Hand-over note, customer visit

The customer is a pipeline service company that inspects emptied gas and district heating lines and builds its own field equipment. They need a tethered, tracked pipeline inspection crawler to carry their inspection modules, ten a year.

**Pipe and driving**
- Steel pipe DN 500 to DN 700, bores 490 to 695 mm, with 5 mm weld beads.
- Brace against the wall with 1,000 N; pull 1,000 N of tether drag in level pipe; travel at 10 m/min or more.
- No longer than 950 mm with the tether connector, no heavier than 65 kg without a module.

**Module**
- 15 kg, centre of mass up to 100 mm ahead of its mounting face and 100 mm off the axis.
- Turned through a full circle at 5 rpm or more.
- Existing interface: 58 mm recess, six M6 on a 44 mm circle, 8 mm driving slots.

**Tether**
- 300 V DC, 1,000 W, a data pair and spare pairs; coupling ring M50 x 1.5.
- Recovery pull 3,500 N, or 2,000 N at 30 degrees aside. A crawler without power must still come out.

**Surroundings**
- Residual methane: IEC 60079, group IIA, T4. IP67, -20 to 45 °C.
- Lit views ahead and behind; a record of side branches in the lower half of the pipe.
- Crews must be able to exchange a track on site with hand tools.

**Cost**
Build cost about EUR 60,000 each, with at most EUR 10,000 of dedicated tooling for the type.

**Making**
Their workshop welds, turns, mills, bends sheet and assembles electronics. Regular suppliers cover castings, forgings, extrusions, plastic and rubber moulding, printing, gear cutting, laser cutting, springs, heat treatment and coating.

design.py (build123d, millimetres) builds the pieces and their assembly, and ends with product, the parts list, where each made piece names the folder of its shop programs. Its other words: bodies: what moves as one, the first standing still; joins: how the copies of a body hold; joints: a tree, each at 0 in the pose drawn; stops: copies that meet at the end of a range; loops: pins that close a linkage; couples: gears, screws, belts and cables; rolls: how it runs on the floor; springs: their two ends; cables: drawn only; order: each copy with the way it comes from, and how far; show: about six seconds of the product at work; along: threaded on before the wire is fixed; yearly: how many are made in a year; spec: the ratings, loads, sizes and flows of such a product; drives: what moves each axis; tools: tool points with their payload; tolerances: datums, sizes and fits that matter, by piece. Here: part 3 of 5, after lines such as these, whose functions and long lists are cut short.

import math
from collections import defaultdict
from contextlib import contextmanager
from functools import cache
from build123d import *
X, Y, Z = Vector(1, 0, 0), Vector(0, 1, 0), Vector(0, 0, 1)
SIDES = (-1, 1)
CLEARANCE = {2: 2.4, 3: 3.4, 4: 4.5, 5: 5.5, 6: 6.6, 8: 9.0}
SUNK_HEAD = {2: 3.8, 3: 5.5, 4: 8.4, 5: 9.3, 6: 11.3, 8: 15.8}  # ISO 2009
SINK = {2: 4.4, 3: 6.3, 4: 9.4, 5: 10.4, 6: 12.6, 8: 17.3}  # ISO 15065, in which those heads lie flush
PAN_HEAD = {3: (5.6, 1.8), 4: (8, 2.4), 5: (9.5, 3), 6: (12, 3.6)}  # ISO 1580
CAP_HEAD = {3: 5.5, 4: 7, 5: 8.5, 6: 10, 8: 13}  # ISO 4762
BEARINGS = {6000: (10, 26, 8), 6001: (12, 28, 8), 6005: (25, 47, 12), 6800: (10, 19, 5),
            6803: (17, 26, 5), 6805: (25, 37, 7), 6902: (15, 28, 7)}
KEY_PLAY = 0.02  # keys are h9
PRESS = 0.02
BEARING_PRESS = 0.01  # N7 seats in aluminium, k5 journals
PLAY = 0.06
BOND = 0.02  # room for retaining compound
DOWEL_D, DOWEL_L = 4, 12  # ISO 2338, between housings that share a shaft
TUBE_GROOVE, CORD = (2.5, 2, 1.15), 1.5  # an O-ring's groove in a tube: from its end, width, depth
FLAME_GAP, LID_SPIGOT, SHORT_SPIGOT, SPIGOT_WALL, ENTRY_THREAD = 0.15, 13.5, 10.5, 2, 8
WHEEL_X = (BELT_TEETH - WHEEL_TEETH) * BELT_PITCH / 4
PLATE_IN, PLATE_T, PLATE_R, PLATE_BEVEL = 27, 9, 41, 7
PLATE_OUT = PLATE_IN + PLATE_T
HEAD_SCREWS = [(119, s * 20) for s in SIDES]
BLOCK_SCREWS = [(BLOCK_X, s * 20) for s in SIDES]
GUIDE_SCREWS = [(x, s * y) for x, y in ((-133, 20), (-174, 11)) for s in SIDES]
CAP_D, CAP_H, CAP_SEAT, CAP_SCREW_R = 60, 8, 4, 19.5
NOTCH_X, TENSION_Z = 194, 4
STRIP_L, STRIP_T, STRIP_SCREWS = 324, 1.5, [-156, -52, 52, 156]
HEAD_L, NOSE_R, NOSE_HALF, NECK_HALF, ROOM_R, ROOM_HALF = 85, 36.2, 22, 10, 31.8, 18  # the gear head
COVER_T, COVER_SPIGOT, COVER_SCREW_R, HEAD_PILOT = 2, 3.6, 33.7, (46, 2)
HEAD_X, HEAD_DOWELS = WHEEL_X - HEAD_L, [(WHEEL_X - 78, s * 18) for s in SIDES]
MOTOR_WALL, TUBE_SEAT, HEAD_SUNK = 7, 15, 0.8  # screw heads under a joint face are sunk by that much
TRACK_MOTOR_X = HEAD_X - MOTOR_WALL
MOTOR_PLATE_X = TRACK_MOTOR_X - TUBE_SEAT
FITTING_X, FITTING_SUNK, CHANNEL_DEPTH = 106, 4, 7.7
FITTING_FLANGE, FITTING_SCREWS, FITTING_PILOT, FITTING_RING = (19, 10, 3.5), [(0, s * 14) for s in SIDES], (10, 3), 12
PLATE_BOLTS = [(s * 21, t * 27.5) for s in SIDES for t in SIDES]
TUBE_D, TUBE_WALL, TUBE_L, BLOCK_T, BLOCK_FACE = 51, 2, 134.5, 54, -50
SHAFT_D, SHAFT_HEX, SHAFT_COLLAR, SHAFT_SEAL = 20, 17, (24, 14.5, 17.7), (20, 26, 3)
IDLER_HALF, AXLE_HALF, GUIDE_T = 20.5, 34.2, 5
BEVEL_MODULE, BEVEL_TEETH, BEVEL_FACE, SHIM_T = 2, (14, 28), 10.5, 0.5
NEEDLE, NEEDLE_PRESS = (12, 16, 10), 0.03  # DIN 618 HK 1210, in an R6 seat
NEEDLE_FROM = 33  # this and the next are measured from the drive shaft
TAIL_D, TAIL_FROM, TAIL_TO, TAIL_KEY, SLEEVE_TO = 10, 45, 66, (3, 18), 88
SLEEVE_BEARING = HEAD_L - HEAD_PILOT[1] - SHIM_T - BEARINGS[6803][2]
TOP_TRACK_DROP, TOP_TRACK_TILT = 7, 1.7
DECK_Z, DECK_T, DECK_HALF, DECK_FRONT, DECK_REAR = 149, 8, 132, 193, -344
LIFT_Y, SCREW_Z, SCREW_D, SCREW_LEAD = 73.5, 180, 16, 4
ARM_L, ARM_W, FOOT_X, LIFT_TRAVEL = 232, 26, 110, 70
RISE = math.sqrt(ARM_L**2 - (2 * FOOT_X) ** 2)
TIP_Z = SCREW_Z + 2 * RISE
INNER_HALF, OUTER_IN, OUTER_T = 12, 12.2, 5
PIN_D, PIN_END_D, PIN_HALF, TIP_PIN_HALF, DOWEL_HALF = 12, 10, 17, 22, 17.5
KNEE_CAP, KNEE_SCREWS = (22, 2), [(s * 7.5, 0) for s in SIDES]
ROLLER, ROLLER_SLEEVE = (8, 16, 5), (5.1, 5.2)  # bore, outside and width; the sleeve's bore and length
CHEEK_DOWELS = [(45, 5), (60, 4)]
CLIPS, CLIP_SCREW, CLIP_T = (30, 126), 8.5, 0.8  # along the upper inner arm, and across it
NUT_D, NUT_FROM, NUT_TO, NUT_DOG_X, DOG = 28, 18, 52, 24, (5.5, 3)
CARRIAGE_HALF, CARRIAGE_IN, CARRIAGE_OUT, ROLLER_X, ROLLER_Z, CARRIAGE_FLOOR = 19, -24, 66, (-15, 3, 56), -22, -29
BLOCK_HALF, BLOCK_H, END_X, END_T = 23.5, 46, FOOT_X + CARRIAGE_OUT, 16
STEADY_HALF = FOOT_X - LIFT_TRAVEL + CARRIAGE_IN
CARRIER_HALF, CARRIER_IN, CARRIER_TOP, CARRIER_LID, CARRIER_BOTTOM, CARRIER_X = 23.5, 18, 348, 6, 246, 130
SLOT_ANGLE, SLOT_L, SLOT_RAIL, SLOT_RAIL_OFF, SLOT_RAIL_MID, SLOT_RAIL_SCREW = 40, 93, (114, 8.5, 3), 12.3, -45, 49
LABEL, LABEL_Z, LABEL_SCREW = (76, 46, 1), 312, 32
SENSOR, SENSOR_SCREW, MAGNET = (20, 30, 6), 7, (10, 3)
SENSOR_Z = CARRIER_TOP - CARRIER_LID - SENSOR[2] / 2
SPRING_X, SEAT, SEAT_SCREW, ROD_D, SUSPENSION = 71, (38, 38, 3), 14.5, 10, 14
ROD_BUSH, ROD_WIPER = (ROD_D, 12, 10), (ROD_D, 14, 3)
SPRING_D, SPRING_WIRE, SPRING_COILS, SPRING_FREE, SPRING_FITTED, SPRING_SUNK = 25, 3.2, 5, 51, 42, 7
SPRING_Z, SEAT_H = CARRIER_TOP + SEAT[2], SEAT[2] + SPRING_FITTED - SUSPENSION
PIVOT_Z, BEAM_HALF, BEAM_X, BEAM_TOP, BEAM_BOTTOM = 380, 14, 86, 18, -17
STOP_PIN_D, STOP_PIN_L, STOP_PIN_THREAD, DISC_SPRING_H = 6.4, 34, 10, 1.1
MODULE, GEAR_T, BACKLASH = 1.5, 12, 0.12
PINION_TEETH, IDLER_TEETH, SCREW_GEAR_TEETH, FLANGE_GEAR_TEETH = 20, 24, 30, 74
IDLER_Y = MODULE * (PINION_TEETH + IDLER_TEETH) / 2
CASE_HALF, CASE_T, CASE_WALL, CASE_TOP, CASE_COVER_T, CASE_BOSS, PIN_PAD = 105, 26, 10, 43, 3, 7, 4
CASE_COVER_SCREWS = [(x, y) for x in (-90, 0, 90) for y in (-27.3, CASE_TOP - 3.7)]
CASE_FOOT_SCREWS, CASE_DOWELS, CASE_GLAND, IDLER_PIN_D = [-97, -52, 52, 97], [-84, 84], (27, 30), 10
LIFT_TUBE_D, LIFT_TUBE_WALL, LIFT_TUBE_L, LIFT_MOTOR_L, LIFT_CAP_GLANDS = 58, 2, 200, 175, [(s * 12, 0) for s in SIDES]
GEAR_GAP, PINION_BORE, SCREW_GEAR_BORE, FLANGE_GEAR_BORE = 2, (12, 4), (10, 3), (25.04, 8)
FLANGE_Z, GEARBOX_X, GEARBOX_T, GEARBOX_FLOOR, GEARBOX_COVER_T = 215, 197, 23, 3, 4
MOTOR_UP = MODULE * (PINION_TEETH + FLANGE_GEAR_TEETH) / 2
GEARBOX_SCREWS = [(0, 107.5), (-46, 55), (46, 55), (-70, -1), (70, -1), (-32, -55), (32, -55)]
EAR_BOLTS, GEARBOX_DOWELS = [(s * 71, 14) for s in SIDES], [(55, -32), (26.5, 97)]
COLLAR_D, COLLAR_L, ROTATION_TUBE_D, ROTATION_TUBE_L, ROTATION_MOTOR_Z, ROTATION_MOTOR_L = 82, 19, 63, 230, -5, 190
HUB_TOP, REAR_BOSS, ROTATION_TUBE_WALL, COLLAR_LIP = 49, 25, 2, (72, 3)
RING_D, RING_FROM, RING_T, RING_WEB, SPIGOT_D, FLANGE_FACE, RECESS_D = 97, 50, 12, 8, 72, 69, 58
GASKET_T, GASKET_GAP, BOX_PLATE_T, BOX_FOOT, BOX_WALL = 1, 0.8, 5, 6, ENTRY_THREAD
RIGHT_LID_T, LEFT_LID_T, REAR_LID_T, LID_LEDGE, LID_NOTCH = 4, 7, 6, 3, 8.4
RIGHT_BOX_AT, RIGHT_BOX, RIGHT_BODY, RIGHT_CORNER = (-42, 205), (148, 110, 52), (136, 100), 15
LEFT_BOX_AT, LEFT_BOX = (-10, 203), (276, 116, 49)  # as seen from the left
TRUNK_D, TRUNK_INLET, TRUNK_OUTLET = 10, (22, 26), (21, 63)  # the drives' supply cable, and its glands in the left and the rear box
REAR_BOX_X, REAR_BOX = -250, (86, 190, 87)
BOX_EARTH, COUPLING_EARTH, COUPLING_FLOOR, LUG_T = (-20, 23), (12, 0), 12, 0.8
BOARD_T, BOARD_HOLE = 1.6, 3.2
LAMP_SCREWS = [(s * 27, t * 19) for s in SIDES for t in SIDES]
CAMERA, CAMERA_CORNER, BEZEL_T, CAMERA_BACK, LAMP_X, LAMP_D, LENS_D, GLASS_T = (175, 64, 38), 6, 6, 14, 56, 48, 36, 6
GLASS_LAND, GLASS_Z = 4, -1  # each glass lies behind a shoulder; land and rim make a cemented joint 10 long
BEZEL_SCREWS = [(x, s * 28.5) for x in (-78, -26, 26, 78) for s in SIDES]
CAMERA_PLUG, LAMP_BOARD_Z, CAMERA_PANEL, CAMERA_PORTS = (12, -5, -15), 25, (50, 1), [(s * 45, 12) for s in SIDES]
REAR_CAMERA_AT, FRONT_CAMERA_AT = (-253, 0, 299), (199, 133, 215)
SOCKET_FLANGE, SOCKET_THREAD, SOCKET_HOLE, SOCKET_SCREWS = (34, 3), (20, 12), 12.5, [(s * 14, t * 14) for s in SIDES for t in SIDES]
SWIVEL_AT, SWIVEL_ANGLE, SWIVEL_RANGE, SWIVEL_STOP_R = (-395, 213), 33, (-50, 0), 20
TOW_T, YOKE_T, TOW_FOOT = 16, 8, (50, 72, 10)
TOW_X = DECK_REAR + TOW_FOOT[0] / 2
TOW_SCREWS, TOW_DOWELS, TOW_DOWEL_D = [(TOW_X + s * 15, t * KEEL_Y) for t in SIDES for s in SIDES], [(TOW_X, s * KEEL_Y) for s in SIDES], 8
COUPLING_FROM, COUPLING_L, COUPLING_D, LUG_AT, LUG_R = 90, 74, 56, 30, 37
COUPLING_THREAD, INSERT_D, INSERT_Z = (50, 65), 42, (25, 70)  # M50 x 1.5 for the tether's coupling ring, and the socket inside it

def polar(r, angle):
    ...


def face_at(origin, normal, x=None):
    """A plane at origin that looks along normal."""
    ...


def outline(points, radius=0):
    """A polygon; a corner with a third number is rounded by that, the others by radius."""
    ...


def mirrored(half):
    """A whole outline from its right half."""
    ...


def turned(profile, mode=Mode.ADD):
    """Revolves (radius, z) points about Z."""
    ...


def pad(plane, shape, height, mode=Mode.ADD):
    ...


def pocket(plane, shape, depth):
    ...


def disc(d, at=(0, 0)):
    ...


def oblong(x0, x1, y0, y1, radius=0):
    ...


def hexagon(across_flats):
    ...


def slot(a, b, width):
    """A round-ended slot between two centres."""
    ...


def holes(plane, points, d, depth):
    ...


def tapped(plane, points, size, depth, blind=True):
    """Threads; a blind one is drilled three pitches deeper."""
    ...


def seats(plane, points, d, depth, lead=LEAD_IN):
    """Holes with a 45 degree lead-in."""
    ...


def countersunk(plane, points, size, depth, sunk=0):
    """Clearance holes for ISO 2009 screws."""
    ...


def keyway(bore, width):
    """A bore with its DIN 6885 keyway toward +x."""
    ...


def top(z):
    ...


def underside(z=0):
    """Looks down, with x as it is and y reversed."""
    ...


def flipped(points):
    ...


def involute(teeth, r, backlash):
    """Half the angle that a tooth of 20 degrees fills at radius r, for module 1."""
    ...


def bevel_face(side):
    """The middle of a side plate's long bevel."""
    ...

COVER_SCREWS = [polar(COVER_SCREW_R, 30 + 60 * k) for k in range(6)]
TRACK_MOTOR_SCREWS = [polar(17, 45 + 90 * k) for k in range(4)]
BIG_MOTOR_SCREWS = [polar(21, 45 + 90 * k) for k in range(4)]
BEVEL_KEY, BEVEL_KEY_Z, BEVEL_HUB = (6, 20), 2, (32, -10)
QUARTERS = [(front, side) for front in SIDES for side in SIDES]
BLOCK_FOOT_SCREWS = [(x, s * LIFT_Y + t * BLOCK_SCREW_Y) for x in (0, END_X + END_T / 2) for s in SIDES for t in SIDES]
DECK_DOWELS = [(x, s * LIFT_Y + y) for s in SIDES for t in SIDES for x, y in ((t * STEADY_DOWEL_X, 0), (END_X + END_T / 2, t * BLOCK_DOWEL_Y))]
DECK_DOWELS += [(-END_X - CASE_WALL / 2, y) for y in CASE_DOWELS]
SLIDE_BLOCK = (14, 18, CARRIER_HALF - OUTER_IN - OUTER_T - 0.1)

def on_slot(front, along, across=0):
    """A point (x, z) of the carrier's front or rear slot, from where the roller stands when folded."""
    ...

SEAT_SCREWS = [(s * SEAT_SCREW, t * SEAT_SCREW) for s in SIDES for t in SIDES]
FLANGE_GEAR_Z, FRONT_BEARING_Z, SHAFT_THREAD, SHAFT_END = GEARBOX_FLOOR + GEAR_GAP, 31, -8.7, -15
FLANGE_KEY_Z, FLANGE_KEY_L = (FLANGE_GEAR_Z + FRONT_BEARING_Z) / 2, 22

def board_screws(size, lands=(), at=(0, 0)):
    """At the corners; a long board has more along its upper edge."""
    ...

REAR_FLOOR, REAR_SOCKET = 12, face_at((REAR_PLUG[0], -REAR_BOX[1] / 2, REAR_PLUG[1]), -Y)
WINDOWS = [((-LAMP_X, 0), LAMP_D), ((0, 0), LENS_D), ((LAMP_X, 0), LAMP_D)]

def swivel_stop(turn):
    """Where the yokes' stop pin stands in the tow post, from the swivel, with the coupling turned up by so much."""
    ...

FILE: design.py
@cache
def make_tow_post():
    """Takes the tether's pull to its foot, on which a 6 mm fillet along each side welds it; x and y are the robot's x and height, from the swivel."""
    low, back, front = DECK_Z + TOW_FOOT[2] - SWIVEL_AT[1], DECK_REAR - SWIVEL_AT[0], DECK_REAR + TOW_FOOT[0] - SWIVEL_AT[0]
    with BuildPart() as post:
        with BuildSketch(top(-TOW_T / 2)):
            add(outline([(back, low), (front, low), (front, low + 26), (12, 12), (-6, -22), (back, low + 5, 6)]))
            Circle(SWIVEL_STOP_R + 9)
            fillet(vertices().filter_by(lambda v: abs(math.hypot(v.X, v.Y) - SWIVEL_STOP_R - 9) < 0.01 and abs(v.Y) > 0.01), 8)
        extrude(amount=TOW_T)
        holes(top(TOW_T / 2), [(0, 0)], 8.2, TOW_T)
        with BuildSketch(top(TOW_T / 2)):
            SlotArc(Edge.make_three_point_arc(*[swivel_stop(t) for t in (SWIVEL_RANGE[0], sum(SWIVEL_RANGE) / 2, SWIVEL_RANGE[1])]), 6.2)
        extrude(amount=-TOW_T, mode=Mode.SUBTRACT)
    return post.part


@cache
def make_tow_foot():
    """Four screws and two dowels join it to deck and keels"""
    length, width, t = TOW_FOOT
    with BuildPart() as foot:
        pad(Plane.XY, oblong(-length / 2, length / 2, -width / 2, width / 2, 4), t)
        tapped(top(t), [(x - TOW_X, y) for x, y in TOW_SCREWS], 8, t, blind=False)
        holes(top(t), [(x - TOW_X, y) for x, y in TOW_DOWELS], TOW_DOWEL_D - PRESS, t)
    return foot.part


@cache
def make_yoke():
    """One of two cheeks between swivel and coupling; x runs out along the tether."""
    lug = COUPLING_FROM + LUG_AT
    outer = [(-13, 9, 6), (lug - 44, LUG_R + 8, 12), (lug + 8, LUG_R + 8, 6), (lug + 8, LUG_R - 7, 6), (lug - 46, LUG_R - 7, 6), (lug - 78, 10, 6)]
    with BuildPart() as yoke:
        pad(Plane.XY, outline(outer + [(x, -y, r) for x, y, r in reversed(outer)]), YOKE_T)
        holes(top(YOKE_T), [(0, 0)], 8.2, YOKE_T)
        holes(top(YOKE_T), [(SWIVEL_STOP_R, 0)], 6 - PRESS, YOKE_T)
        holes(top(YOKE_T), [(lug, s * LUG_R) for s in SIDES], CLEARANCE[6], YOKE_T)
    return yoke.part


@cache
def make_coupling():
    """The tether's coupling ring, which holds its armour, screws onto the nose; z runs out along the tether, and the lugs stand on y."""
    r, thread, start, bore = COUPLING_D / 2, COUPLING_THREAD[0] / 2, COUPLING_THREAD[1], INSERT_D / 2
    with BuildPart() as coupling:
        turned([(0, 0), (r - 1, 0), (r, 1), (r, 16), (r - 1.5, 16), (r - 1.5, 20), (r, 20), (r, 42), (r - 1, 42), (r - 1, start - 3), (thread - 1.2, start - 3), (thread - 1.2, start),
                (thread, start), (thread, COUPLING_L - 1), (thread - 1, COUPLING_L), (0, COUPLING_L)])
        extrude(Plane.YZ * oblong(-LUG_R - 8, LUG_R + 8, LUG_AT - 9, LUG_AT + 9, 4), TOW_T / 2, both=True)
        pad(top(LUG_AT - 9), outline(mirrored([(12, -r - 1), polar(r - 0.1, -40), polar(r - 0.1, 40), (12, r + 1)])), 18)
        seats(top(COUPLING_L), [(0, 0)], INSERT_D, COUPLING_L - INSERT_Z[0])
        holes(top(COUPLING_L), [(0, 0)], INSERT_D - 2, COUPLING_L - COUPLING_FLOOR)
        tapped(top(COUPLING_FLOOR), [COUPLING_EARTH], 4, 8.5)
        tapped(face_at((-r, 0, LUG_AT), -X), [(0, 0)], 5, r - bore + 0.5, blind=False)
        holes(face_at((TOW_T / 2, 0, LUG_AT), X), [(s * LUG_R, 0) for s in SIDES], CLEARANCE[6], TOW_T)
        tapped(underside(), [(0, s * 13) for s in SIDES], 12, 12, blind=False)
    return coupling.part


# ---------------------------------------------------------------- bought parts

@cache
def make_screw(kind, d, length):
    r, tip = d / 2, 0.12 * d
    shank = [(0, -length), (r - tip, -length), (r, tip - length)]
    with BuildPart() as screw:
        if kind == "ISO2009":
            head, sink = SUNK_HEAD[d] / 2, SINK[d] / 2
            turned(shank + [(r, r - sink), (head, head - sink), (head, 0), (0, 0)])
            pocket(Plane.XY, oblong(-head, head, -0.13 * d, 0.13 * d), 0.25 * d)
        elif kind == "ISO1580":
            head, high = PAN_HEAD[d][0] / 2, PAN_HEAD[d][1]
            turned(shank + [(r, 0), (head, 0), (head, high * 0.6), (head - high * 0.5, high), (0, high)])
            pocket(top(high), oblong(-head, head, -0.13 * d, 0.13 * d), high * 0.45)
        elif kind == "ISO4762":
            head = CAP_HEAD[d] / 2
            turned(shank + [(r, 0), (head, 0), (head, 0.9 * d), (head - 0.1 * d, d), (0, d)])
            pocket(top(d), hexagon(0.8 * d), 0.55 * d)
        elif kind == "ISO4017":
            turned(shank + [(r, 0), (0, 0)])
            pad(Plane.XY, hexagon({6: 10, 8: 13}[d]), {6: 4, 8: 5.3}[d])
        else:
            turned(shank + [(r, 0), (0, 0)])
            pocket(Plane.XY, hexagon(d / 2), 0.5 * d)
    return screw.part


@cache
def make_ring(bore, outside, length):
    """A bush, washer, seal or window from z = 0 up."""
    with BuildPart() as ring:
        pad(Plane.XY, disc(outside) - disc(bore) if bore else disc(outside), length)
    return ring.part


def make_bearing(number, ring):
    bore, outside, width = BEARINGS[number]
    race = bore + 0.32 * (outside - bore)
    return make_ring(*{"inner": (bore, race), "outer": (race + 0.5, outside)}[ring], width)


@cache
def make_o_ring(bore, cord):
    with BuildPart() as ring:
        Torus((bore + cord) / 2, cord / 2)
    return ring.part


@cache
def make_disc_spring():
    """DIN 2093 C 28, as fitted."""
    bore, rim, t, land = 7.1, 14, 0.8, 1.4
    with BuildPart() as spring:
        turned([(bore, 0), (bore + land, 0), (rim, DISC_SPRING_H - t), (rim, DISC_SPRING_H), (rim - land, DISC_SPRING_H), (bore, t)])
    return spring.part


@cache
def make_dowel(d, length):
    r, lead = d / 2, d / 10
    with BuildPart() as dowel:
        turned([(0, 0), (r - lead, 0), (r, lead), (r, length - lead), (r - lead, length), (0, length)])
    return dowel.part


@cache
def make_key(width, high, length):
    with BuildPart() as key:
        pad(Plane.XY, slot(((width - length) / 2, 0), ((length - width) / 2, 0), width - KEY_PLAY), high)
    return key.part


@cache
def make_lock_nut(d):
    flats, high, crown = {6: (10, 5.2, 7), 8: (13, 6.8, 9.2)}[d]
    with BuildPart() as nut:
        pad(Plane.XY, hexagon(flats), high)
        turned([(0, high), (flats * 0.47, high), (flats * 0.4, crown), (0, crown)])
        holes(top(crown), [(0, 0)], d, crown)
    return nut.part


@cache
def make_shaft_nut():
    """DIN 70852 M20 x 1.5."""
    with BuildPart() as nut:
        turned([(10, 0), (13.5, 0), (16, 1.5), (16, 6), (10, 6)])
        for k in range(4):
            pocket(top(6), Rot(0, 0, 90 * k) * oblong(13.7, 17, -2.75, 2.75), 6)
    return nut.part


@cache
def make_bevel_gear(teeth):
    """One of the 2:1 pair, with its apex at the origin; the pinion is cut on its shaft."""
    cone = math.atan2(teeth, sum(BEVEL_TEETH) - teeth)
    heel = BEVEL_MODULE * teeth / 2 / math.sin(cone)
    toe, virtual = 1 - BEVEL_FACE / heel, teeth / math.cos(cone)

    def point(height, k=1.0):
        return (k * (heel * math.sin(cone) + height * math.cos(cone)), k * (heel * math.cos(cone) - height * math.sin(cone)))

    def section(k):
        flank = [(h * BEVEL_MODULE, (virtual / 2 + h) * BEVEL_MODULE * math.sin(math.radians(involute(virtual, virtual / 2 + h, 0.16))))
                 for h in (-1.5, -0.5, 0.2, 0.9)]
        return Wire.make_polygon([(point(h, k)[0], s * k * w, point(h, k)[1]) for s in SIDES for h, w in flank[::-s]])

    root, pinion = -1.3 * BEVEL_MODULE, teeth == BEVEL_TEETH[0]
    if pinion:
        back, journal, tail = ROOM_R - 1.3, (NEEDLE[0] - BOND) / 2, (TAIL_D - BOND) / 2
        hub = [(8, back), (journal, back), (journal, TAIL_FROM), (tail, TAIL_FROM), (tail, TAIL_TO - 0.5), (tail - 0.5, TAIL_TO), (0, TAIL_TO), (0, point(root, toe)[1])]
    else:
        back, recess, floor = SHAFT_COLLAR[2], SHAFT_COLLAR[0] / 2 + 2.5, SHAFT_COLLAR[1] - SHIM_T
        hub = [(point(root)[0] - 0.7, back), (recess, back), (recess, floor), (0, floor), (0, BEVEL_HUB[1]), (BEVEL_HUB[0] / 2, BEVEL_HUB[1]), (BEVEL_HUB[0] / 2, point(root, toe)[1])]
    tooth = Solid.make_loft([section(1), section(toe)], ruled=True)
    with BuildPart() as gear:
        turned([point(root, toe), point(root), *hub])
        add([Rot(0, 0, (k + pinion / 2) * 360 / teeth) * tooth for k in range(teeth)])
        if pinion:
            width, length = TAIL_KEY
            pocket(face_at((TAIL_D / 2, 0, (TAIL_FROM + TAIL_TO) / 2), X, Z), slot(((width - length) / 2, 0), (length, 0), width), 1.8)  # open at the end, so that the key slides in last
        else:
            pocket(top(back), keyway(SHAFT_D, BEVEL_KEY[0]), back - BEVEL_HUB[1])
    return gear.part

@cache
def make_gearmotor(d, length, pilot, screws):
    """The case of a planetary gearmotor with brake and encoder; z = 0 is its face, and the case lies below."""
    r, gearhead, motor = d / 2, 0.36 * length, 0.72 * length
    with BuildPart() as case:
        turned([(0, -length), (r - 4, -length), (r - 3, 1 - length), (r - 3, -motor - 12), (r - 1, -motor - 12), (r - 1, -motor), (r - 0.5, -motor),
                (r - 0.5, -gearhead), (r, -gearhead), (r, 0), (pilot / 2 - 0.02, 0), (pilot / 2 - 0.02, 3), (0, 3)])
        holes(top(3), [(0, 0)], 15.06, 23)
        holes(Plane.XY, screws, 4, 9)
    return case.part


@cache
def make_motor_shaft(d, length, key, key_from, key_to):
    """A gearmotor's output, with its key on +x."""
    with BuildPart() as shaft:
        turned([(0, -19.95), (7.5, -19.95), (7.5, 3.5), ((d - BOND) / 2, 3.5), ((d - BOND) / 2, length - 0.5), (d / 2 - 0.5, length), (0, length)])
        pad(face_at((0, 0, 0), X, Z), slot((key_from + key / 2, 0), (key_to - key / 2, 0), key - KEY_PLAY), d / 2 + key * 0.4)
    return shaft.part


SCREW_GEAR_X = END_X + CASE_WALL + GEAR_GAP


@cache
def make_ball_screw():
    """Right hand in front, left hand behind; the ball track is drawn as rings"""
    r, journal, rear, front = SCREW_D / 2, 5 + BEARING_PRESS / 2, -END_X, END_X + 9
    tracks = [z for z in range(rear + 12, front - 2, SCREW_LEAD) if abs(z) > STEADY_HALF]
    grooves = [p for z in tracks for p in ((r, z - 1.2), (r - 1.3, z), (r, z + 1.2))]
    with BuildPart() as screw:
        turned([(0, -SCREW_GEAR_X - GEAR_T), (5 - BOND / 2, -SCREW_GEAR_X - GEAR_T), (5 - BOND / 2, rear - 9), (journal, rear - 9), (journal, rear), (7, rear), (r, rear + 1), *grooves,
                (r, front - 2), (6.4, front - 0.5), (6.4, front), (journal, front), (journal, front + 6), (0, front + 6)])
        pocket(face_at((5, 0, -SCREW_GEAR_X - GEAR_T / 2), X, Z), slot((-3.5, 0), (3.5, 0), 3), 1.8)
    return screw.part


@cache
def make_ball_nut():
    """Cylindrical, with a hole on +x for the dog of its set screw."""
    with BuildPart() as nut:
        pad(Plane.XY, disc(NUT_D - BOND) - disc(SCREW_D + PLAY), NUT_TO - NUT_FROM)
        holes(face_at((NUT_D / 2, 0, NUT_DOG_X - NUT_FROM), X), [(0, 0)], DOG[0] + 0.05, DOG[1])
    return nut.part


@cache
def make_dog_screw():
    """ISO 4028 M8 x 12."""
    r, dog, length = 4, DOG[0] / 2, 12
    with BuildPart() as screw:
        turned([(0, -length), (dog, -length), (dog, 4 - length), (r, 4.7 - length), (r, 0), (0, 0)])
        pocket(Plane.XY, hexagon(4), 4)
    return screw.part


@cache
def make_plug(d, length):
    """A straight screw-coupled connector pair, on an M12 x 1.5 stub."""
    r, neck = d / 2, d / 3
    a, b = 0.54 * length, 0.8 * length
    with BuildPart() as plug:
        turned([(3.6, -ENTRY_THREAD), (6, -ENTRY_THREAD), (6, 0), (r + 1.5, 0), (r + 1.5, 2), (r, 2), (r, a - 7), (r + 0.6, a - 7), (r + 0.6, a - 1), (r - 1, a), (neck, a), (neck, b),
                (neck + 1.2, b), (neck + 1.2, length - 1), (neck, length), (3.6, length)])
    return plug.part


@cache
def make_elbow_plug(d, neck, leg, on_socket=True):
    """An angled plug, screwed onto a flange socket, or a connector pair on an M12 x 1.5 stub; its lead leaves along +x."""
    r = d / 2
    way = face_at((0, 0, neck), X)
    foot = [(0, SOCKET_FLANGE[1]), (r, SOCKET_FLANGE[1])] if on_socket else [(0, -5), (6, -5), (6, 0), (r, 0)]
    with BuildPart() as plug:
        turned([*foot, (r, neck + r - 0.5), (r - 1, neck + r + 0.5), (0, neck + r + 0.5)])
        for start, end, size in ((0, 0.42, d - 1), (0.42, 0.6, d + 2), (0.6, 0.82, d - 5), (0.82, 1, d - 3)):
            pad(way.offset(start * leg), disc(size), (end - start) * leg)
        holes(way.offset(leg), [(0, 0)], 11, 8)
        if on_socket:
            holes(underside(), [(0, 0)], SOCKET_THREAD[0], SOCKET_THREAD[1] + 1)
    return plug.part


@cache
def make_flange_socket():
    (side, t), (d, high), pilot = SOCKET_FLANGE, SOCKET_THREAD, (SOCKET_HOLE - FLAME_GAP) / 2
    with BuildPart() as socket:
        turned([(0, -BOX_WALL), (pilot, -BOX_WALL), (pilot, 0), (d / 2, 0), (d / 2, high), (0, high)])
        pad(Plane.XY, oblong(-side / 2, side / 2, -side / 2, side / 2, 2), t)
        countersunk(top(t), SOCKET_SCREWS, 2, t)
    return socket.part


@cache
def make_cable_clip():
    """Bridges the cables on an arm's back; its screw stands on +x."""
    t, high, tab, half = CLIP_T, 3.6, 4.6, INNER_HALF - 0.2
    section = [(half, 0), (half, t), (tab + t, t), (tab + t, high + t, 2), (-half, high + t, 2), (-half, 0), (t - half, 0), (t - half, high, 1.2), (tab, high, 1.2), (tab, 0)]
    with BuildPart() as clip:
        extrude(Plane.XZ * outline(section), 4, both=True)
        holes(top(t), [(CLIP_SCREW, 0)], CLEARANCE[3], t)
    return clip.part


@cache
def make_track_fitting():
    """The hexagonal angled cable entry of a track; its lead leaves along -x. It is pushed in on a pilot, and its flange, with an O-ring, lies under the side plate."""
    way, (hub, ear, t), (pilot, deep), (_, groove, sunk) = face_at((12, 0, 9), -X), FITTING_FLANGE, FITTING_PILOT, TUBE_GROOVE
    with BuildPart() as fitting:
        pad(way, hexagon(18), 25)
        chamfer(fitting.faces().sort_by(Axis.X)[-1].edges(), 1.5)
        pad(way.offset(25), disc(14), 2)
        pad(way.offset(27), disc(16.5), 6)
        for k in range(6):
            holes(Plane(way.offset(30).location * Rot(0, 0, 60 * k) * face_at((8.25, 0, 0), X).location), [(0, 0)], 2.5, 2)
        pad(Plane.XY, disc(hub) + slot(*FITTING_SCREWS, ear), t)
        pad(underside(), disc(pilot - PLAY), deep)
        pocket(underside(), disc(FITTING_RING + 2 * groove) - disc(FITTING_RING), sunk)
        countersunk(top(t), FITTING_SCREWS, 3, t)
        holes(way.offset(33), [(0, 0)], 8, 8)
        holes(underside(-deep), [(0, 0)], 7, 8)
    return fitting.part


@cache
def make_gland(size=12):
    flats, nut, high, bore = {12: (15, 8.35, 22, 7.2), 16: (19, 10.6, 25, TRUNK_D + 0.2)}[size]
    r = size / 2
    with BuildPart() as gland:
        turned([(0, -ENTRY_THREAD), (r, -ENTRY_THREAD), (r, 5.5), (nut, 5.5), (nut, high - 6), (r, high), (0, high)])
        pad(Plane.XY, hexagon(flats), 3.5)
        holes(top(high), [(0, 0)], bore, high + ENTRY_THREAD)
    return gland.part


@cache
def make_cone_gland():
    """The low gland on top of the right box."""
    with BuildPart() as gland:
        turned([(0, -ENTRY_THREAD), (6, -ENTRY_THREAD), (6, 0), (11, 0), (11, 4), (7, 11), (5.5, 11), (5.5, 13), (0, 13)])
        pad(top(13), hexagon(13), 4)
        holes(top(17), [(0, 0)], 7.2, 17 + ENTRY_THREAD)
    return gland.part


@cache
def make_earth_lug():
    """A crimped ring terminal; its wire leaves along +x."""
    with BuildPart() as lug:
        pad(Plane.XY, disc(8) + oblong(0, 12, -2, 2), LUG_T)
        pad(top(LUG_T), oblong(7, 12, -2, 2), 2.6)
        holes(top(LUG_T), [(0, 0)], 4.3, LUG_T)
    return lug.part


@cache
def make_module(size, screws, ear):
    """A potted unit on a base plate with screw holes."""
    with BuildPart() as unit:
        pad(Plane.XY, oblong(-size[0] / 2, size[0] / 2, -size[1] / 2, size[1] / 2, 2), size[2])
        for x, y in screws:
            pocket(top(size[2]), oblong(x - math.copysign(5, x), x + math.copysign(7, x), y - math.copysign(5, y), y + math.copysign(7, y)), size[2] - ear)
        holes(top(ear), screws, CLEARANCE[3], ear)
    return unit.part


@cache
def make_force_sensor():
    """Reads the distance to the beam's magnet through the carrier's web, 22 mm at rest and 8 at the stops; y = 0 is its tapped end."""
    width, length, t = SENSOR
    with BuildPart() as sensor:
        extrude(oblong(-width / 2, width / 2, 0, length, 1), t / 2, both=True)
        holes(Plane.XZ, [(s * SENSOR_SCREW, 0) for s in SIDES], 3, 6)
    return sensor.part


@cache
def make_camera_module():
    with BuildPart() as camera:
        pad(Plane.XY, oblong(-18, 18, -6, 12, 2), 2)
        pad(top(2), oblong(-9, 9, -6, 9, 1), 6)
        turned([(0, 8), (7, 8), (7, 13), (8.5, 13), (8.5, 17), (6, 17), (5, 16), (0, 16.6)])
        holes(top(2), [(s * 14, 8) for s in SIDES], CLEARANCE[3], 2)
    return camera.part


@cache
def make_slip_ring():
    """The fixed half, with the absolute encoder; z = 0 is its shoulder."""
    with BuildPart() as stator:
        turned([(0, -22), (20, -22), (22.5, -19.5), (22.5, 0), (20.97, 0), (20.97, 6), (5.03, 6), (5.03, -14), (0, -14)])
    return stator.part


@cache
def make_slip_ring_rotor():
    with BuildPart() as rotor:
        turned([(0, -13.95), (5, -13.95), (5, 7), (7 - BOND, 7), (7 - BOND, 20), (0, 20)])
    return rotor.part


@cache
def make_tether_cap():
    """The dust cap, on the thread of the tether's coupling ring; z = 0 is the coupling's end."""
    r, thread, skirt = COUPLING_D / 2 - 0.5, COUPLING_THREAD[0] / 2, COUPLING_THREAD[1] - COUPLING_L
    with BuildPart() as cap:
        turned([(0, 0), (thread, 0), (thread, skirt), (r, skirt), (r, 1), (r - 2, 3), (0, 3)])
        for k in range(6):
            pocket(top(3), Rot(0, 0, 60 * k) * oblong(r - 1.5, r + 1, -2, 2), 9)
    return cap.part


# ---------------------------------------------------------------- where each copy goes, in the order of assembly

PLACES, BODIES, JOINS, ORDER, SCREWS = defaultdict(list), defaultdict(list, frame=[]), [], [], {}
SCREW_NAMES = {"ISO2009": "Countersunk screw", "ISO1580": "Pan screw", "ISO4762": "Cap screw", "ISO4017": "Bolt", "ISO4026": "Set screw"}
SUNK, PAN, CAP, BOLT, GRUB = SCREW_NAMES
benches = [ORDER]


def axis_of(at, local=Z):
    return [round(v, 5) for v in (at * Pos(local)).position - at.position]


def point_of(at, *local):
    return [round(v, 3) for v in (at * Pos(*local or (0, 0, 0))).position]


def frame_at(origin, normal, x=None):
    return face_at(origin, normal, x).location


def place(name, at, body):
    PLACES[name].append(at)
    BODIES[body].append(f"{name}-{len(PLACES[name])}")
    return BODIES[body][-1]


def coming(at, way, travel):
    """How a copy comes to its place: from one direction, or by several straight moves."""
    if isinstance(way, tuple):
        return {"path": [axis_of(at, move) for move in way]}
    return {"from": axis_of(at, way), "travel": travel}


def step(copies, at, way, travel):
    benches[-1].append({"put": copies, **(coming(at, way, travel) if benches[-1] else {})})


def fit(name, at, body="frame", way=Z, travel=60, **joins):
    """Puts a copy in its place, from its own direction way; press=... or glue=... names what it is joined to."""
    copy = place(name, at, body)
    step([copy], at, way, travel)
    for how, others in joins.items():
        JOINS.extend([copy, other, how] for other in ([others] if isinstance(others, str) else others))
    return copy


def screws(kind, d, length, at, points=((0, 0),), body="frame"):
    name = f"{SCREW_NAMES[kind]} M{d}x{length}"
    SCREWS[name] = (kind, d, length)
    copies = [place(name, at * Pos(*p), body) for p in points]
    step(copies, at, Z, length + 8)
    return copies


def unit(fixed, moving, at, bodies, way=Z, travel=60):
    """Both parts of a bought unit go in together."""
    copies = [place(name, at, body) for name, body in zip((fixed, moving), bodies)]
    step(copies, at, way, travel)
    return copies


def bearing(number, at, bodies, way=Z, travel=30, housing=None, shaft=None, held="press"):
    rings = unit(f"Bearing {number} outer ring", f"Bearing {number} inner ring", at, bodies, way, travel)
    JOINS.extend([ring, seat, how] for ring, seat, how in zip(rings, (housing, shaft), (held, "press")) if seat)
    return rings


@contextmanager
def group(name, at, way, travel=None):
    """What is fitted inside is built on the bench first."""
    benches.append([])
    yield
    steps = benches.pop()
    benches[-1].append({"group": name, "steps": steps})
    benches[-1].append({"put": ["@" + name], **(coming(at, way, travel) if len(benches[-1]) > 1 else {})})


JOINTS, COUPLES, LOOPS, STOPS, SPRINGS, DRIVES, ROLLING = [], [], [], [], [], [], []
WORLD, OVER = Location(), Rot(180, 0, 0)


def joint(name, kind, on, moves, at, axis, **more):
    JOINTS.append({"name": name, "type": kind, "on": on, "moves": moves, "at": list(at), "axis": list(axis), **more})


def flank(at, side, out):
    """The frame on one side of a track, looking out."""
    return at * frame_at((0, side * out, 0), Y * side)


def fit_track(name, at, body, top_one=False):
    wheel, idler, motor = f"{name} wheels", f"{name} idler", f"{name} motor"
    axle, rear = at * frame_at((WHEEL_X, 0, 0), -Y), at * frame_at((-WHEEL_X, 0, 0), -Y)
    ahead = lambda x: at * frame_at((x, 0, 0), X, Y)
    apex = at * frame_at((WHEEL_X, 0, 0), -X, Y)
    head = fit("Gear head", axle, body)
    fit("Shaft seal 20", axle * Pos(0, 0, -NOSE_HALF), body, -Z, press=head)
    fit("Needle bearing", apex * Pos(0, 0, NEEDLE_FROM), body, press=head)
    pinion = place("Bevel pinion", apex, motor)
    step([pinion], axle, (X * 36, Z * 60), None)
    with group(f"{name} sleeve", apex, Z, 60):
        sleeve = fit("Motor sleeve", apex, motor, glue=pinion)
        bearing(6803, apex * Pos(0, 0, SLEEVE_BEARING), (body, motor), shaft=sleeve)
    fit("Key 3x3x18", apex * frame_at((TAIL_D / 2 - 1.8, 0, (TAIL_FROM + TAIL_TO) / 2), X, Z), motor, X, glue=pinion)
    fit("Pinion shim", apex * Pos(0, 0, SLEEVE_BEARING + BEARINGS[6803][2]), body)
    with group(f"{name} gearmotor", at, -X, 70):
        fit("Motor plate", ahead(MOTOR_PLATE_X), body)
        case, output = unit("Track gearmotor", "Track gearmotor shaft", ahead(TRACK_MOTOR_X), (body, motor), -Z)
        screws(SUNK, 4, 16, ahead(HEAD_X + HEAD_PILOT[1] - HEAD_SUNK), TRACK_MOTOR_SCREWS, body)
    JOINS.append([output, sleeve, "glue"])
    screws(CAP, 5, 30, ahead(MOTOR_PLATE_X) * OVER, PLATE_BOLTS, body)
    with group(f"{name} shaft", axle, Z, 80):
        shaft = fit("Drive shaft", axle, wheel)
        fit("Wheel shim", axle * Pos(0, 0, SHAFT_COLLAR[1] - SHIM_T), wheel, -Z)
        fit("Key 6x6", axle * frame_at((SHAFT_D / 2 - 3.5, 0, BEVEL_KEY_Z), X, Z), wheel, travel=10)
        crown = fit("Bevel wheel", axle, wheel, -Z, glue=shaft)
    lid_at = axle * Pos(0, 0, NOSE_HALF - COVER_T)
    with group(f"{name} head cover", axle, Z, 50):
        cover = fit("Head cover", lid_at, body)
        fit("Head O-ring", lid_at * Pos(0, 0, -COVER_SPIGOT / 2), body, -Z, 10)
        fit("Shaft seal 20", lid_at * Pos(0, 0, COVER_T - SHAFT_SEAL[2]), body, press=cover)
    screws(SUNK, 2, 6, lid_at * Pos(0, 0, COVER_T), COVER_SCREWS, body)
    tube_at, ring = ahead(TRACK_MOTOR_X - TUBE_L), TUBE_GROOVE[0] + TUBE_GROOVE[1] / 2
    with group(f"{name} tube", at, -X, 200):
        fit("Motor tube", tube_at, body)
        for z, way in ((ring, -Z), (TUBE_L - ring, Z)):
            fit("Tube O-ring", tube_at * Pos(0, 0, z), body, way, 10)
    fit("Rear block", ahead(BLOCK_FACE), body, -Z, 70)
    rims = []
    for side in (1, -1):
        inside, outside = flank(at, side, PLATE_IN), flank(at, side, PLATE_OUT)
        rims.append(fit("Drive wheel", axle * (OVER if side > 0 else WORLD), wheel, glue=shaft))
        for x, y in HEAD_DOWELS:
            fit("Dowel 4x12", inside * Pos(x, y, -DOWEL_L / 2), body, travel=20, press=head)
        with group(f"{name} side plate {side + 1}", inside, Z, 50):
            fit("Top side plate" if top_one else "Side plate", inside, body)
            fit("Axle guide", inside * Pos(0, 0, -GUIDE_T), body, -Z)
            screws(SUNK, 5, 14, outside, GUIDE_SCREWS, body)
            screws(CAP, 4, 8, inside * frame_at((NOTCH_X, 0, TENSION_Z), X), body=body)
            if top_one:
                bevel = inside * bevel_face(-side).location
                fit("Edge strip", bevel, body)
                screws(SUNK, 2, 5, bevel * Pos(0, 0, STRIP_T), [(x, 0) for x in STRIP_SCREWS], body)
        screws(SUNK, 5, 16, outside * Pos(0, 0, -HEAD_SUNK), HEAD_SCREWS + BLOCK_SCREWS, body)
        bearing(6902, outside * Pos(WHEEL_X, 0, -BEARINGS[6902][2]), (body, wheel), shaft=shaft)
        fit("Top hub cap" if top_one else "Hub cap", outside * Pos(WHEEL_X, 0, 0), body)
        screws(PAN, 5, 12, outside * Pos(WHEEL_X, 0, CAP_SEAT), [(0, s * CAP_SCREW_R) for s in SIDES], body)
        if side > 0:
            # The belt goes on with idler and rails already round its guide
            with group(f"{name} belt", rear, Z, 90):
                belt_at = at * frame_at((0, 0, 0), -Y if top_one or name.startswith("left") else Y)
                belt = fit("Belt", belt_at, body)
                fit("Tread", belt_at, body, overmould=belt)
                with group(f"{name} idler", rear, (X * 60, Z * 90)):
                    drum = fit("Idler", rear, idler)
                    spindle = fit("Idler axle", rear, body, travel=80)
                    for turn in (WORLD, OVER):
                        bearing(6001, rear * turn * Pos(0, 0, IDLER_HALF - BEARINGS[6001][2]), (idler, body), housing=drum, shaft=spindle)
                for turn in (WORLD, OVER):
                    fit("Slide rail", at * turn, body, (Z * -8, Y * 70))
            entry = flank(at, -1, PLATE_IN - FITTING_SUNK) * Pos(FITTING_X, 0, 0)
            with group(f"{name} cable entry", entry, Z, 30):
                fit("Track cable fitting", entry, body)
                fit("Fitting O-ring", entry * Pos(0, 0, TUBE_GROOVE[2] / 2), body, -Z, 10)
            screws(SUNK, 3, 10, entry * Pos(0, 0, FITTING_FLANGE[2]), FITTING_SCREWS, body)
    for side in SIDES:
        screws(CAP, 4, 35, flank(at, side, PLATE_IN) * frame_at((-NOTCH_X, 0, TENSION_Z), -X), body=body)
    across = axis_of(at, -Y if name.startswith("left") else Y)
    joint(name, "hinge", body, wheel, point_of(axle), across)
    joint(idler, "hinge", body, idler, point_of(rear), across)
    joint(motor, "hinge", body, motor, point_of(ahead(TRACK_MOTOR_X)), axis_of(at, X))
    COUPLES.append({"follows": motor, "drive": name, "ratio": (1 if name.startswith("left") else -1) * BEVEL_TEETH[1] / BEVEL_TEETH[0], "between": [pinion, crown]})
    COUPLES.extend({"follows": idler, "drive": name, "between": [drum, rim], "belt": belt} for rim in rims)
    DRIVES.append({"joint": name, "by": [case, output], "rated": 22, "peak": 40, "speed": 270, "brake": True})
    if not top_one:
        ROLLING.append([name, rims[1]])


def fit_rollers(at, points, body):
    for piece, z in (("Roller sleeve", 0), ("Roller", (ROLLER_SLEEVE[1] - ROLLER[2]) / 2)):
        step([place(piece, at * Pos(*p, z), body) for p in points], at, Z, 15)
    screws(PAN, 5, 12, at * Pos(0, 0, ROLLER_SLEEVE[1]), points, body)


def fit_lift(name, side):
    """One scissor on its screw, with carrier, springs and beam. Gives the screw, and the arms that still lack their tip pins."""
    mid = Pos(0, side * LIFT_Y, 0)
    b = lambda part: f"{name} {part}"
    foot, knee, tip = ({f: Vector(f * FOOT_X, 0, SCREW_Z + k * RISE) for f in SIDES} for k in range(3))
    low_cross, high_cross, apex = Vector(0, 0, SCREW_Z + RISE / 2), Vector(0, 0, TIP_Z - RISE / 2), Vector(0, 0, TIP_Z)
    link_foot = {f: (tip[f] + high_cross) / 2 for f in SIDES}
    across = lambda p, s, out: mid * frame_at(p + Y * s * out, Y * s)

    def arm(a, c, s=0, out=0):
        """From pin a to pin c, with y up; a plate lies on side s, from out outward."""
        normal = -Y if c.X > a.X else Y
        at = mid * frame_at(a, normal, (c - a).normalized())
        return (at * Pos(0, 0, out if normal.Y * s > 0 else -out - OUTER_T), Z * normal.Y * s) if s else at

    def bushed(piece, at, body, pins):
        with group(f"{name} {piece.lower()}", WORLD, Z, 90):
            copy = fit(piece, at, body)
            for x in pins:
                fit("Arm bush", at * Pos(x, 0, -INNER_HALF), body, press=copy)
        return copy

    def with_foot_bush(piece, at, way, body, label):
        with group(f"{name} {piece.lower()} {label}", at, way, 30):
            copy = fit(piece, at, body)
            fit("Trunnion bush", at, body, press=copy)
        return copy

    def pin(piece, p, body, **joins):
        return fit(piece, across(p, -1, 0), body, travel=50, **joins)

    def capped(p, toward, body):
        for s in SIDES:
            at = mid * frame_at(p + Y * s * (OUTER_IN + OUTER_T), Y * s, (toward - p).normalized())
            fit("Knee cap", at, body, travel=10)
            screws(SUNK, 2, 6, at * Pos(0, 0, KNEE_CAP[1]), KNEE_SCREWS, body)
            screws(PAN, 5, 10, at * Pos(0, 0, KNEE_CAP[1]), body=body)

    spindle = mid * frame_at((0, 0, SCREW_Z), X, Y)
    screw = fit("Ball screw", spindle, b("screw"))
    with group(b("steady"), WORLD, X, 230):
        steady = fit("Steady", mid * Pos(0, 0, SCREW_Z))
        fit("Steady bush", spindle * Pos(0, 0, -STEADY_HALF), press=steady)
    nuts, carriages = {}, {}
    for f, end in ((1, "front"), (-1, "rear")):
        at, body = mid * Pos(foot[f]) * Rot(0, 0, 90 - 90 * f), b(end + " carriage")
        with group(body, at, X, 130):
            carriages[f] = fit("Carriage", at, body)
            nuts[f] = fit("Ball nut", at * frame_at((NUT_FROM, 0, 0), X, Z), body)
            fit("Dog screw", at * Pos(NUT_DOG_X, 0, NUT_D / 2 - DOG[1] + 12), body, travel=20)
            for s in SIDES:
                fit_rollers(at * frame_at((0, s * (CARRIAGE_HALF + 0.5), ROLLER_Z), Y * s), [(x, 0) for x in ROLLER_X], body)
    lower_in, lower_out, upper_in, upper_out = b("lower inner arm"), b("lower outer arm"), b("upper inner arm"), b("upper outer arm")
    first = arm(foot[1], knee[-1])
    inner = bushed("Lower inner arm", first, lower_in, (ARM_L / 2, ARM_L))
    cheeks = [with_foot_bush("Arm cheek", *arm(foot[1], knee[-1], s, INNER_HALF), lower_in, s + 1) for s in SIDES]
    for (x, y), pressed in zip(CHEEK_DOWELS, (cheeks, [])):
        fit("Dowel 8x35", first * Pos(x, y, -DOWEL_HALF), lower_in, travel=50, press=[inner, *pressed])
    upper = bushed("Upper inner arm", arm(knee[1], tip[-1]), upper_in, (0, ARM_L / 2))
    for x in CLIPS:
        at = arm(knee[1], tip[-1]) * frame_at((x, ARM_W / 2, 0), Y, Z * -side)
        fit("Cable clip", at, upper_in, travel=15)
        screws(PAN, 3, 6, at * Pos(CLIP_SCREW, 0, CLIP_T), body=upper_in)
    for p in (low_cross, knee[1]):
        pin("Scissor pin", p, lower_out)
    for s in SIDES:
        with_foot_bush("Lower outer arm", *arm(foot[-1], knee[1], s, OUTER_IN), lower_out, s + 1)
    for p in (low_cross, knee[1]):
        capped(p, foot[-1], lower_out)
    pin("Scissor pin", knee[-1], upper_out)
    fit("Inner link", arm(link_foot[1], apex), b("inner link"), Y)
    pins = [pin(piece, p, upper_out) for piece, p in (("Scissor pin", high_cross), ("Link pin", link_foot[1]))]
    plates = [fit("Upper outer arm", at, upper_out, way, 30, glue=pins) for at, way in (arm(knee[-1], tip[1], s, OUTER_IN) for s in SIDES)]
    capped(knee[-1], tip[1], upper_out)
    link_pin = pin("Link pin", link_foot[-1], b("outer link"))
    links = [fit("Outer link", at, b("outer link"), way, 30, glue=link_pin) for at, way in (arm(link_foot[-1], apex, s, OUTER_IN) for s in SIDES)]
    facing = mid * Rot(0, 0, 90 + 90 * side)
    wall = facing * Plane.XZ.offset(CARRIER_HALF).location
    carrier, beam = b("carrier"), b("beam")
    with group(carrier, WORLD, Z, 130):
        fit("Carrier", facing, carrier)
        if side < 0:
            fit("Rating plate", wall * Pos(0, LABEL_Z), carrier)
            screws(PAN, 3, 6, wall * Pos(0, LABEL_Z, LABEL[2]), [(s * LABEL_SCREW, 0) for s in SIDES], carrier)
        fit("Force sensor", facing * Pos(0, -CARRIER_IN, SENSOR_Z), carrier, -Z, 110)
        screws(SUNK, 3, 10, wall * Pos(0, SENSOR_Z), [(s * SENSOR_SCREW, 0) for s in SIDES], carrier)
        seats, rods = [], []
        for f in SIDES:
            at = facing * Pos(f * SPRING_X, 0, CARRIER_TOP)
            with group(b(f"spring seat {f + 1}"), WORLD, Z, 30):
                seats.append(fit("Spring seat", at, carrier))
                wiper = SEAT_H - ROD_WIPER[2] - 0.5
                for z in (wiper - ROD_BUSH[2], 0.5):
                    fit("Rod bush", at * Pos(0, 0, z), carrier, -Z, 40, press=seats[-1])
                fit("Rod wiper", at * Pos(0, 0, wiper), carrier, travel=10, press=seats[-1])
                rods.append(fit("Guide rod", at, beam, -Z))
            screws(PAN, 3, 8, at * Pos(0, 0, SEAT[2]), SEAT_SCREWS, carrier)
            spring = fit("Spring", at * Pos(0, 0, SEAT[2]), carrier)
            SPRINGS.append({"copy": spring, "from": [carrier, point_of(at, 0, 0, SEAT[2])], "to": [beam, point_of(at, 0, 0, SEAT[2] + SPRING_FITTED)]})
        at = facing * Pos(0, 0, PIVOT_Z)
        with group(beam, WORLD, Z, 50):
            bar = fit("Beam", at, beam)
            fit("Pivot bush", at * frame_at((0, BEAM_HALF, 0), -Y), beam, press=bar)
            fit("Sensor magnet", at * Pos(0, 0, BEAM_BOTTOM + 1), beam, -Z, glue=bar)
        screws(SUNK, 6, 16, at * Pos(0, 0, BEAM_TOP), [(f * SPRING_X, 0) for f in SIDES], beam)
    inward = mid * frame_at(apex, -Y * side)
    block = fit("Slide block", inward * Pos(0, 0, CARRIER_HALF - SLIDE_BLOCK[2] + 0.1), b("slide block"), travel=20)
    fit("Guide pin", inward, b("outer link"), press=links)
    for face in (wall, facing * Rot(0, 0, 180) * Plane.XZ.offset(CARRIER_HALF).location):
        for f, s in QUARTERS:
            at = face * Pos(*on_slot(f, SLOT_RAIL_MID, s * SLOT_RAIL_OFF)) * Rot(0, 0, f * SLOT_ANGLE)
            fit("Slot rail", at, carrier, travel=15)
            screws(SUNK, 3, 8, at * Pos(0, 0, SLOT_RAIL[2]), [(k * SLOT_RAIL_SCREW, 0) for k in (-1, 0, 1)], carrier)

    p = lambda v: point_of(mid * Pos(v))
    slides = {1: "lift" if side < 0 else b("front nut"), -1: b("rear nut")}
    joint(b("screw"), "hinge", "frame", b("screw"), point_of(spindle), X)
    for f, end in ((1, "front"), (-1, "rear")):
        joint(slides[f], "slide", "frame", b(end + " carriage"), p(foot[f]), (-f, 0, 0), range=[0, LIFT_TRAVEL])
        if slides[f] == "lift":
            COUPLES.append({"follows": b("screw"), "drive": "lift", "ratio": 360 / SCREW_LEAD, "between": [screw, nuts[f]], "unit": True})
        else:
            COUPLES.append({"follows": slides[f], "drive": b("screw"), "ratio": SCREW_LEAD / 360, "between": [nuts[f], screw], "unit": True})
    for moves, on, at in ((lower_in, b("front carriage"), foot[1]), (lower_out, b("rear carriage"), foot[-1]), (upper_in, lower_out, knee[1]),
                          (upper_out, lower_in, knee[-1]), (b("inner link"), upper_out, link_foot[1]), (b("outer link"), upper_in, link_foot[-1]),
                          (b("slide block"), b("outer link"), apex)):
        joint(moves, "hinge", on, moves, p(at), Y)
    joint(carrier, "slide", b("slide block"), carrier, p(apex), Z, range=[0, round(LIFT_TRAVEL * math.tan(math.radians(SLOT_ANGLE)) + 0.1, 1)])
    joint("suspension" if side < 0 else beam, "slide", carrier, beam, p(Vector(0, 0, PIVOT_Z)), -Z, range=[0, SUSPENSION], after={"lift": 20})
    for pair, at in (((lower_in, lower_out), low_cross), ((upper_in, upper_out), high_cross), ((b("inner link"), b("outer link")), apex)):
        LOOPS.append({"between": list(pair), "at": p(at), "axis": list(Y)})
    for f, body in ((1, upper_out), (-1, upper_in)):
        along = polar(1, SLOT_ANGLE)
        LOOPS.append({"between": [carrier, body], "type": "slot", "at": p(tip[f]), "axis": list(Y), "along": [f * along[0], 0, along[1]]})
    if side < 0:
        STOPS.extend([{"joint": "lift", "at": 0, "between": [carriages[1], "Screw block-1"]}, {"joint": "lift", "at": LIFT_TRAVEL, "between": [carriages[1], steady]},
                      {"joint": "suspension", "at": 0, "between": [rods[0], seats[0]]}, {"joint": "suspension", "at": SUSPENSION, "between": [bar, seats[0]]}])
    return screw, {1: plates, -1: [upper]}


def fit_tip_pins(name, side, arms):
    """The upper frame's window does not pass the tip rollers, so they follow it; each pin comes from inside, with its inner roller on."""
    for f, body in ((1, f"{name} upper outer arm"), (-1, f"{name} upper inner arm")):
        inward = frame_at((f * FOOT_X, side * LIFT_Y, TIP_Z), Y * -side)
        hub = [fit("Arm hub", inward, body, X)] if f > 0 else []
        with group(f"{name} tip pin {f + 1}", inward, Z, 50):
            fit("Tip pin", inward, body, glue=arms[f] + hub)
            fit_rollers(inward * Pos(0, 0, TIP_PIN_HALF), [(0, 0)], body)
        fit_rollers(inward * OVER * Pos(0, 0, TIP_PIN_HALF), [(0, 0)], body)


def fit_lift_drive(ball_screws):
    case_at = frame_at((-END_X, 0, SCREW_Z), -X, -Y)
    gears_at = case_at * Pos(0, 0, CASE_WALL + GEAR_GAP)
    with group("lift drive", WORLD, -X, 250):
        case = fit("Lift gear case", case_at)
        fit("Gland", case_at * Pos(*CASE_GLAND) * OVER * Rot(0, 0, 90))
        motor, output = unit("Lift gearmotor", "Lift gearmotor shaft", case_at, ("frame", "lift motor"), -Z)
        screws(SUNK, 4, 16, case_at * Pos(0, 0, CASE_WALL), BIG_MOTOR_SCREWS)
        with group("lift tube", LIFT_TUBE, Z, 190):
            tube = fit("Lift tube", LIFT_TUBE)
            fit("Lift tube O-ring", LIFT_TUBE * Pos(0, 0, TUBE_GROOVE[0] + TUBE_GROOVE[1] / 2), way=-Z, travel=10)
            fit("Lift tube cap", LIFT_TUBE * Pos(0, 0, LIFT_TUBE_L), glue=tube)
            for p in LIFT_CAP_GLANDS:
                fit("Gland", LIFT_TUBE * Pos(*p, LIFT_TUBE_L + 4))
        JOINS.append([tube, case, "glue"])
        for side, name in NAMES.items():
            bearing(6000, case_at * Pos(-side * LIFT_Y, 0), ("frame", f"{name} screw"), -Z, housing=case, shaft=ball_screws[side], held="glue")
            fit("Screw seal", case_at * Pos(-side * LIFT_Y, 0, -CASE_BOSS), way=-Z, travel=20, press=case)
            fit("Dowel 10x26", case_at * Pos(-side * IDLER_Y, 0), press=case)
    screws(SUNK, 5, 16, BELOW, BLOCK_FOOT_SCREWS + [(-END_X - CASE_WALL / 2, y) for y in CASE_FOOT_SCREWS])
    for p in flipped(DECK_DOWELS):
        fit("Dowel 4x12", BELOW * Pos(*p, -DOWEL_L - 1), travel=20, press="Lower deck-1")
    pinion = fit("Pinion", gears_at, "lift motor", glue=output)
    joint("lift motor", "hinge", "frame", "lift motor", point_of(case_at), X)
    for side, name in NAMES.items():
        idler, at = f"{name} idler gear", gears_at * Pos(-side * IDLER_Y, 0) * Rot(0, 0, 180 / IDLER_TEETH)
        with group(idler, WORLD, -X, 30):
            wheel = fit("Idler gear", at, idler)
            fit("Gear bush", at * Pos(0, 0, -1.75), idler, press=wheel)
        fit("Key 3x3", frame_at((-SCREW_GEAR_X - GEAR_T / 2, side * LIFT_Y + 3.2, SCREW_Z), Y), f"{name} screw", travel=6)
        gear = fit("Screw gear", gears_at * Pos(-side * LIFT_Y, 0) * Rot(0, 0, 180), f"{name} screw", glue=ball_screws[side])
        joint(idler, "hinge", "frame", idler, point_of(at), X)
        train = [(f"{name} screw", gear, SCREW_GEAR_TEETH), (idler, wheel, IDLER_TEETH), ("lift motor", pinion, PINION_TEETH)][::-side]
        for driver, follower in zip(train, train[1:]):
            COUPLES.append({"follows": follower[0], "drive": driver[0], "ratio": -driver[2] / follower[2], "between": [follower[1], driver[1]]})
    fit("Lift gear cover", case_at * Pos(0, 0, CASE_T))
    screws(SUNK, 3, 8, case_at * Pos(0, 0, CASE_T + CASE_COVER_T), CASE_COVER_SCREWS)
    fit("Lift plug", LIFT_PLUG)
    DRIVES.append({"joint": "lift", "by": [motor, output], "rated": 16000, "peak": 24000, "speed": 2.5, "brake": True})

def fit_rotation_unit():
    at = frame_at((GEARBOX_X, 0, FLANGE_Z), X, Y)
    z = lambda h, up=0: at * Pos(0, up, h)
    case = fit("Gearbox case", at)
    motor, output = unit("Rotation gearmotor", "Rotation gearmotor shaft", z(ROTATION_MOTOR_Z, MOTOR_UP), ("frame", "rotation motor"), -Z)
    screws(SUNK, 4, 16, z(GEARBOX_FLOOR, MOTOR_UP), BIG_MOTOR_SCREWS)
    pinion = fit("Pinion", z(FLANGE_GEAR_Z, MOTOR_UP), "rotation motor", glue=output)
    rings = bearing(6805, z(-BEARINGS[6805][2]), ("frame", "flange"), housing=case, held="glue")
    for x, y in GEARBOX_DOWELS:
        fit("Dowel 4x12", at * Pos(x, y, GEARBOX_T + GEARBOX_COVER_T - DOWEL_L), travel=20, press=case)
    with group("gearbox cover", at, Z, 70):
        cover = fit("Gearbox cover", at)
        inner = bearing(6005, z(FRONT_BEARING_Z), ("frame", "flange"), -Z, housing=cover)[1]
        fit("Shaft seal 30", z(HUB_TOP - 5), press=cover)
        shaft = fit("Flange shaft", at, "flange", travel=90, press=[inner, rings[1]])
        fit("Key 8x7", at * frame_at((8.5, 0, FLANGE_KEY_Z), X, Z), "flange", (Z * 5, X * -60))
        gear = fit("Flange gear", at, "flange", -Z)
        fit("Short sleeve", at, "flange", -Z)
        fit("Flange ring", z(RING_FROM), "flange")
        for s in SIDES:
            screws(GRUB, 4, 12, z(RING_FROM + RING_WEB / 2) * frame_at((s * (SPIGOT_D / 2 + 12), 0, 0), X * s), body="flange")
        fit("Module socket", z(FLANGE_FACE - 21), "flange", glue=shaft)
    screws(PAN, 4, 12, z(GEARBOX_T + GEARBOX_COVER_T), GEARBOX_SCREWS)
    fit("Shaft nut", z(-7) * OVER, "flange")
    stator, rotor = unit("Slip ring", "Slip ring rotor", z(-REAR_BOSS), ("frame", "flange"), -Z)
    JOINS.extend([[stator, case, "glue"], [rotor, shaft, "glue"]])
    mouth = z(ROTATION_MOTOR_Z, MOTOR_UP) * OVER
    with group("rotation tube", mouth, Z, 220):
        tube = fit("Rotation tube", mouth)
        fit("Collar O-ring", mouth * Pos(0, 0, TUBE_GROOVE[0] + TUBE_GROOVE[1] / 2), way=-Z, travel=10)
        fit("Tube cap", mouth * Pos(0, 0, ROTATION_TUBE_L), glue=tube)
        fit("Gland", mouth * Pos(0, 0, ROTATION_TUBE_L + 4))
    JOINS.append([tube, case, "glue"])
    joint("flange", "hinge", "frame", "flange", point_of(at), X, range=[-185, 185])
    joint("rotation motor", "hinge", "frame", "rotation motor", point_of(z(0, MOTOR_UP)), X)
    COUPLES.append({"follows": "rotation motor", "drive": "flange", "ratio": -FLANGE_GEAR_TEETH / PINION_TEETH, "between": [pinion, gear]})
    DRIVES.append({"joint": "flange", "by": [motor, output], "rated": 40, "peak": 60, "speed": 48, "brake": True})


def fit_lid(name, at, points, screw=(CAP, 4, 12), under_head=LID_LEDGE):
    fit(f"{name} gasket", at * Pos(0, 0, (GASKET_GAP - GASKET_T) / 2))
    fit(f"{name} lid", at * Pos(0, 0, GASKET_GAP))
    screws(*screw, at * Pos(0, 0, GASKET_GAP + under_head), points)


def fit_board(name, size, at, lands=()):
    fit(name, at)
    screws(PAN, 3, 6, at * Pos(0, 0, BOARD_T), board_screws(size, lands))


def fit_earth(at, body="frame"):
    fit("Earth lug", at, body, travel=90)
    screws(PAN, 4, 8, at * Pos(0, 0, LUG_T), body=body)


def fit_socket(at):
    fit("Flange socket", at)
    screws(SUNK, 2, 6, at * Pos(0, 0, SOCKET_FLANGE[1]), SOCKET_SCREWS)


def fit_camera(at):
    fit("Camera housing", at)
    screws(SUNK, 3, 12, at * OVER, flipped(CAMERA_PORTS))
    fit("Camera module", at * Pos(0, 0, CAMERA_BACK))
    screws(PAN, 3, 6, at * Pos(0, 0, CAMERA_BACK + 2), [(s * 14, 8) for s in SIDES])
    fit("Lamp board", at * Pos(0, 0, LAMP_BOARD_Z))
    screws(PAN, 3, 6, at * Pos(0, 0, LAMP_BOARD_Z + BOARD_T), LAMP_SCREWS)
    fit("Camera gasket", at * Pos(0, 0, CAMERA[2] + (GASKET_GAP - GASKET_T) / 2))
    front = at * Pos(0, 0, CAMERA[2] + GASKET_GAP)
    with group(f"bezel {len(PLACES['Camera housing'])}", at, Z, 30):
        bezel = fit("Camera bezel", front)
        for centre, d in WINDOWS:
            fit("Lamp window" if d == LAMP_D else "Lens window", front * Pos(*centre, GLASS_Z - GLASS_T), way=-Z, glue=bezel)
    screws(SUNK, 3, 12, front * Pos(0, 0, BEZEL_T), BEZEL_SCREWS)


NAMES = {-1: "right", 1: "left"}
BELOW = frame_at((0, 0, DECK_Z - DECK_T), -Z)
TOP_TRACK = Pos(0, 0, PIVOT_Z) * Rot(0, -TOP_TRACK_TILT, 0) * Pos(0, 0, -TOP_TRACK_DROP)
LIFT_TUBE = frame_at((PIN_PAD - END_X, 0, SCREW_Z), X, Y)
LIFT_PLUG = frame_at((-END_X - CASE_WALL - 7, -CASE_HALF, SCREW_Z + 14), -Y, -Z)
RIGHT_AT = frame_at((RIGHT_BOX_AT[0], -DECK_HALF - BOX_PLATE_T, RIGHT_BOX_AT[1]), -Y)
LEFT_AT = frame_at((-LEFT_BOX_AT[0], DECK_HALF + BOX_PLATE_T, LEFT_BOX_AT[1]), Y, -X)
REAR_AT = Pos(REAR_BOX_X, 0, DECK_Z)
REAR_PLUG_AT = REAR_AT * REAR_SOCKET.location * Rot(0, 0, -48)
REAR_CAMERA, FRONT_CAMERA = frame_at(REAR_CAMERA_AT, -X, -Y), frame_at(FRONT_CAMERA_AT, X, Z)
TETHER_WAY = Vector(polar(1, 180 - SWIVEL_ANGLE)[0], 0, polar(1, 180 - SWIVEL_ANGLE)[1])
SWIVEL = Vector(SWIVEL_AT[0], 0, SWIVEL_AT[1])
COUPLING = frame_at(SWIVEL + TETHER_WAY * COUPLING_FROM, TETHER_WAY, Y)
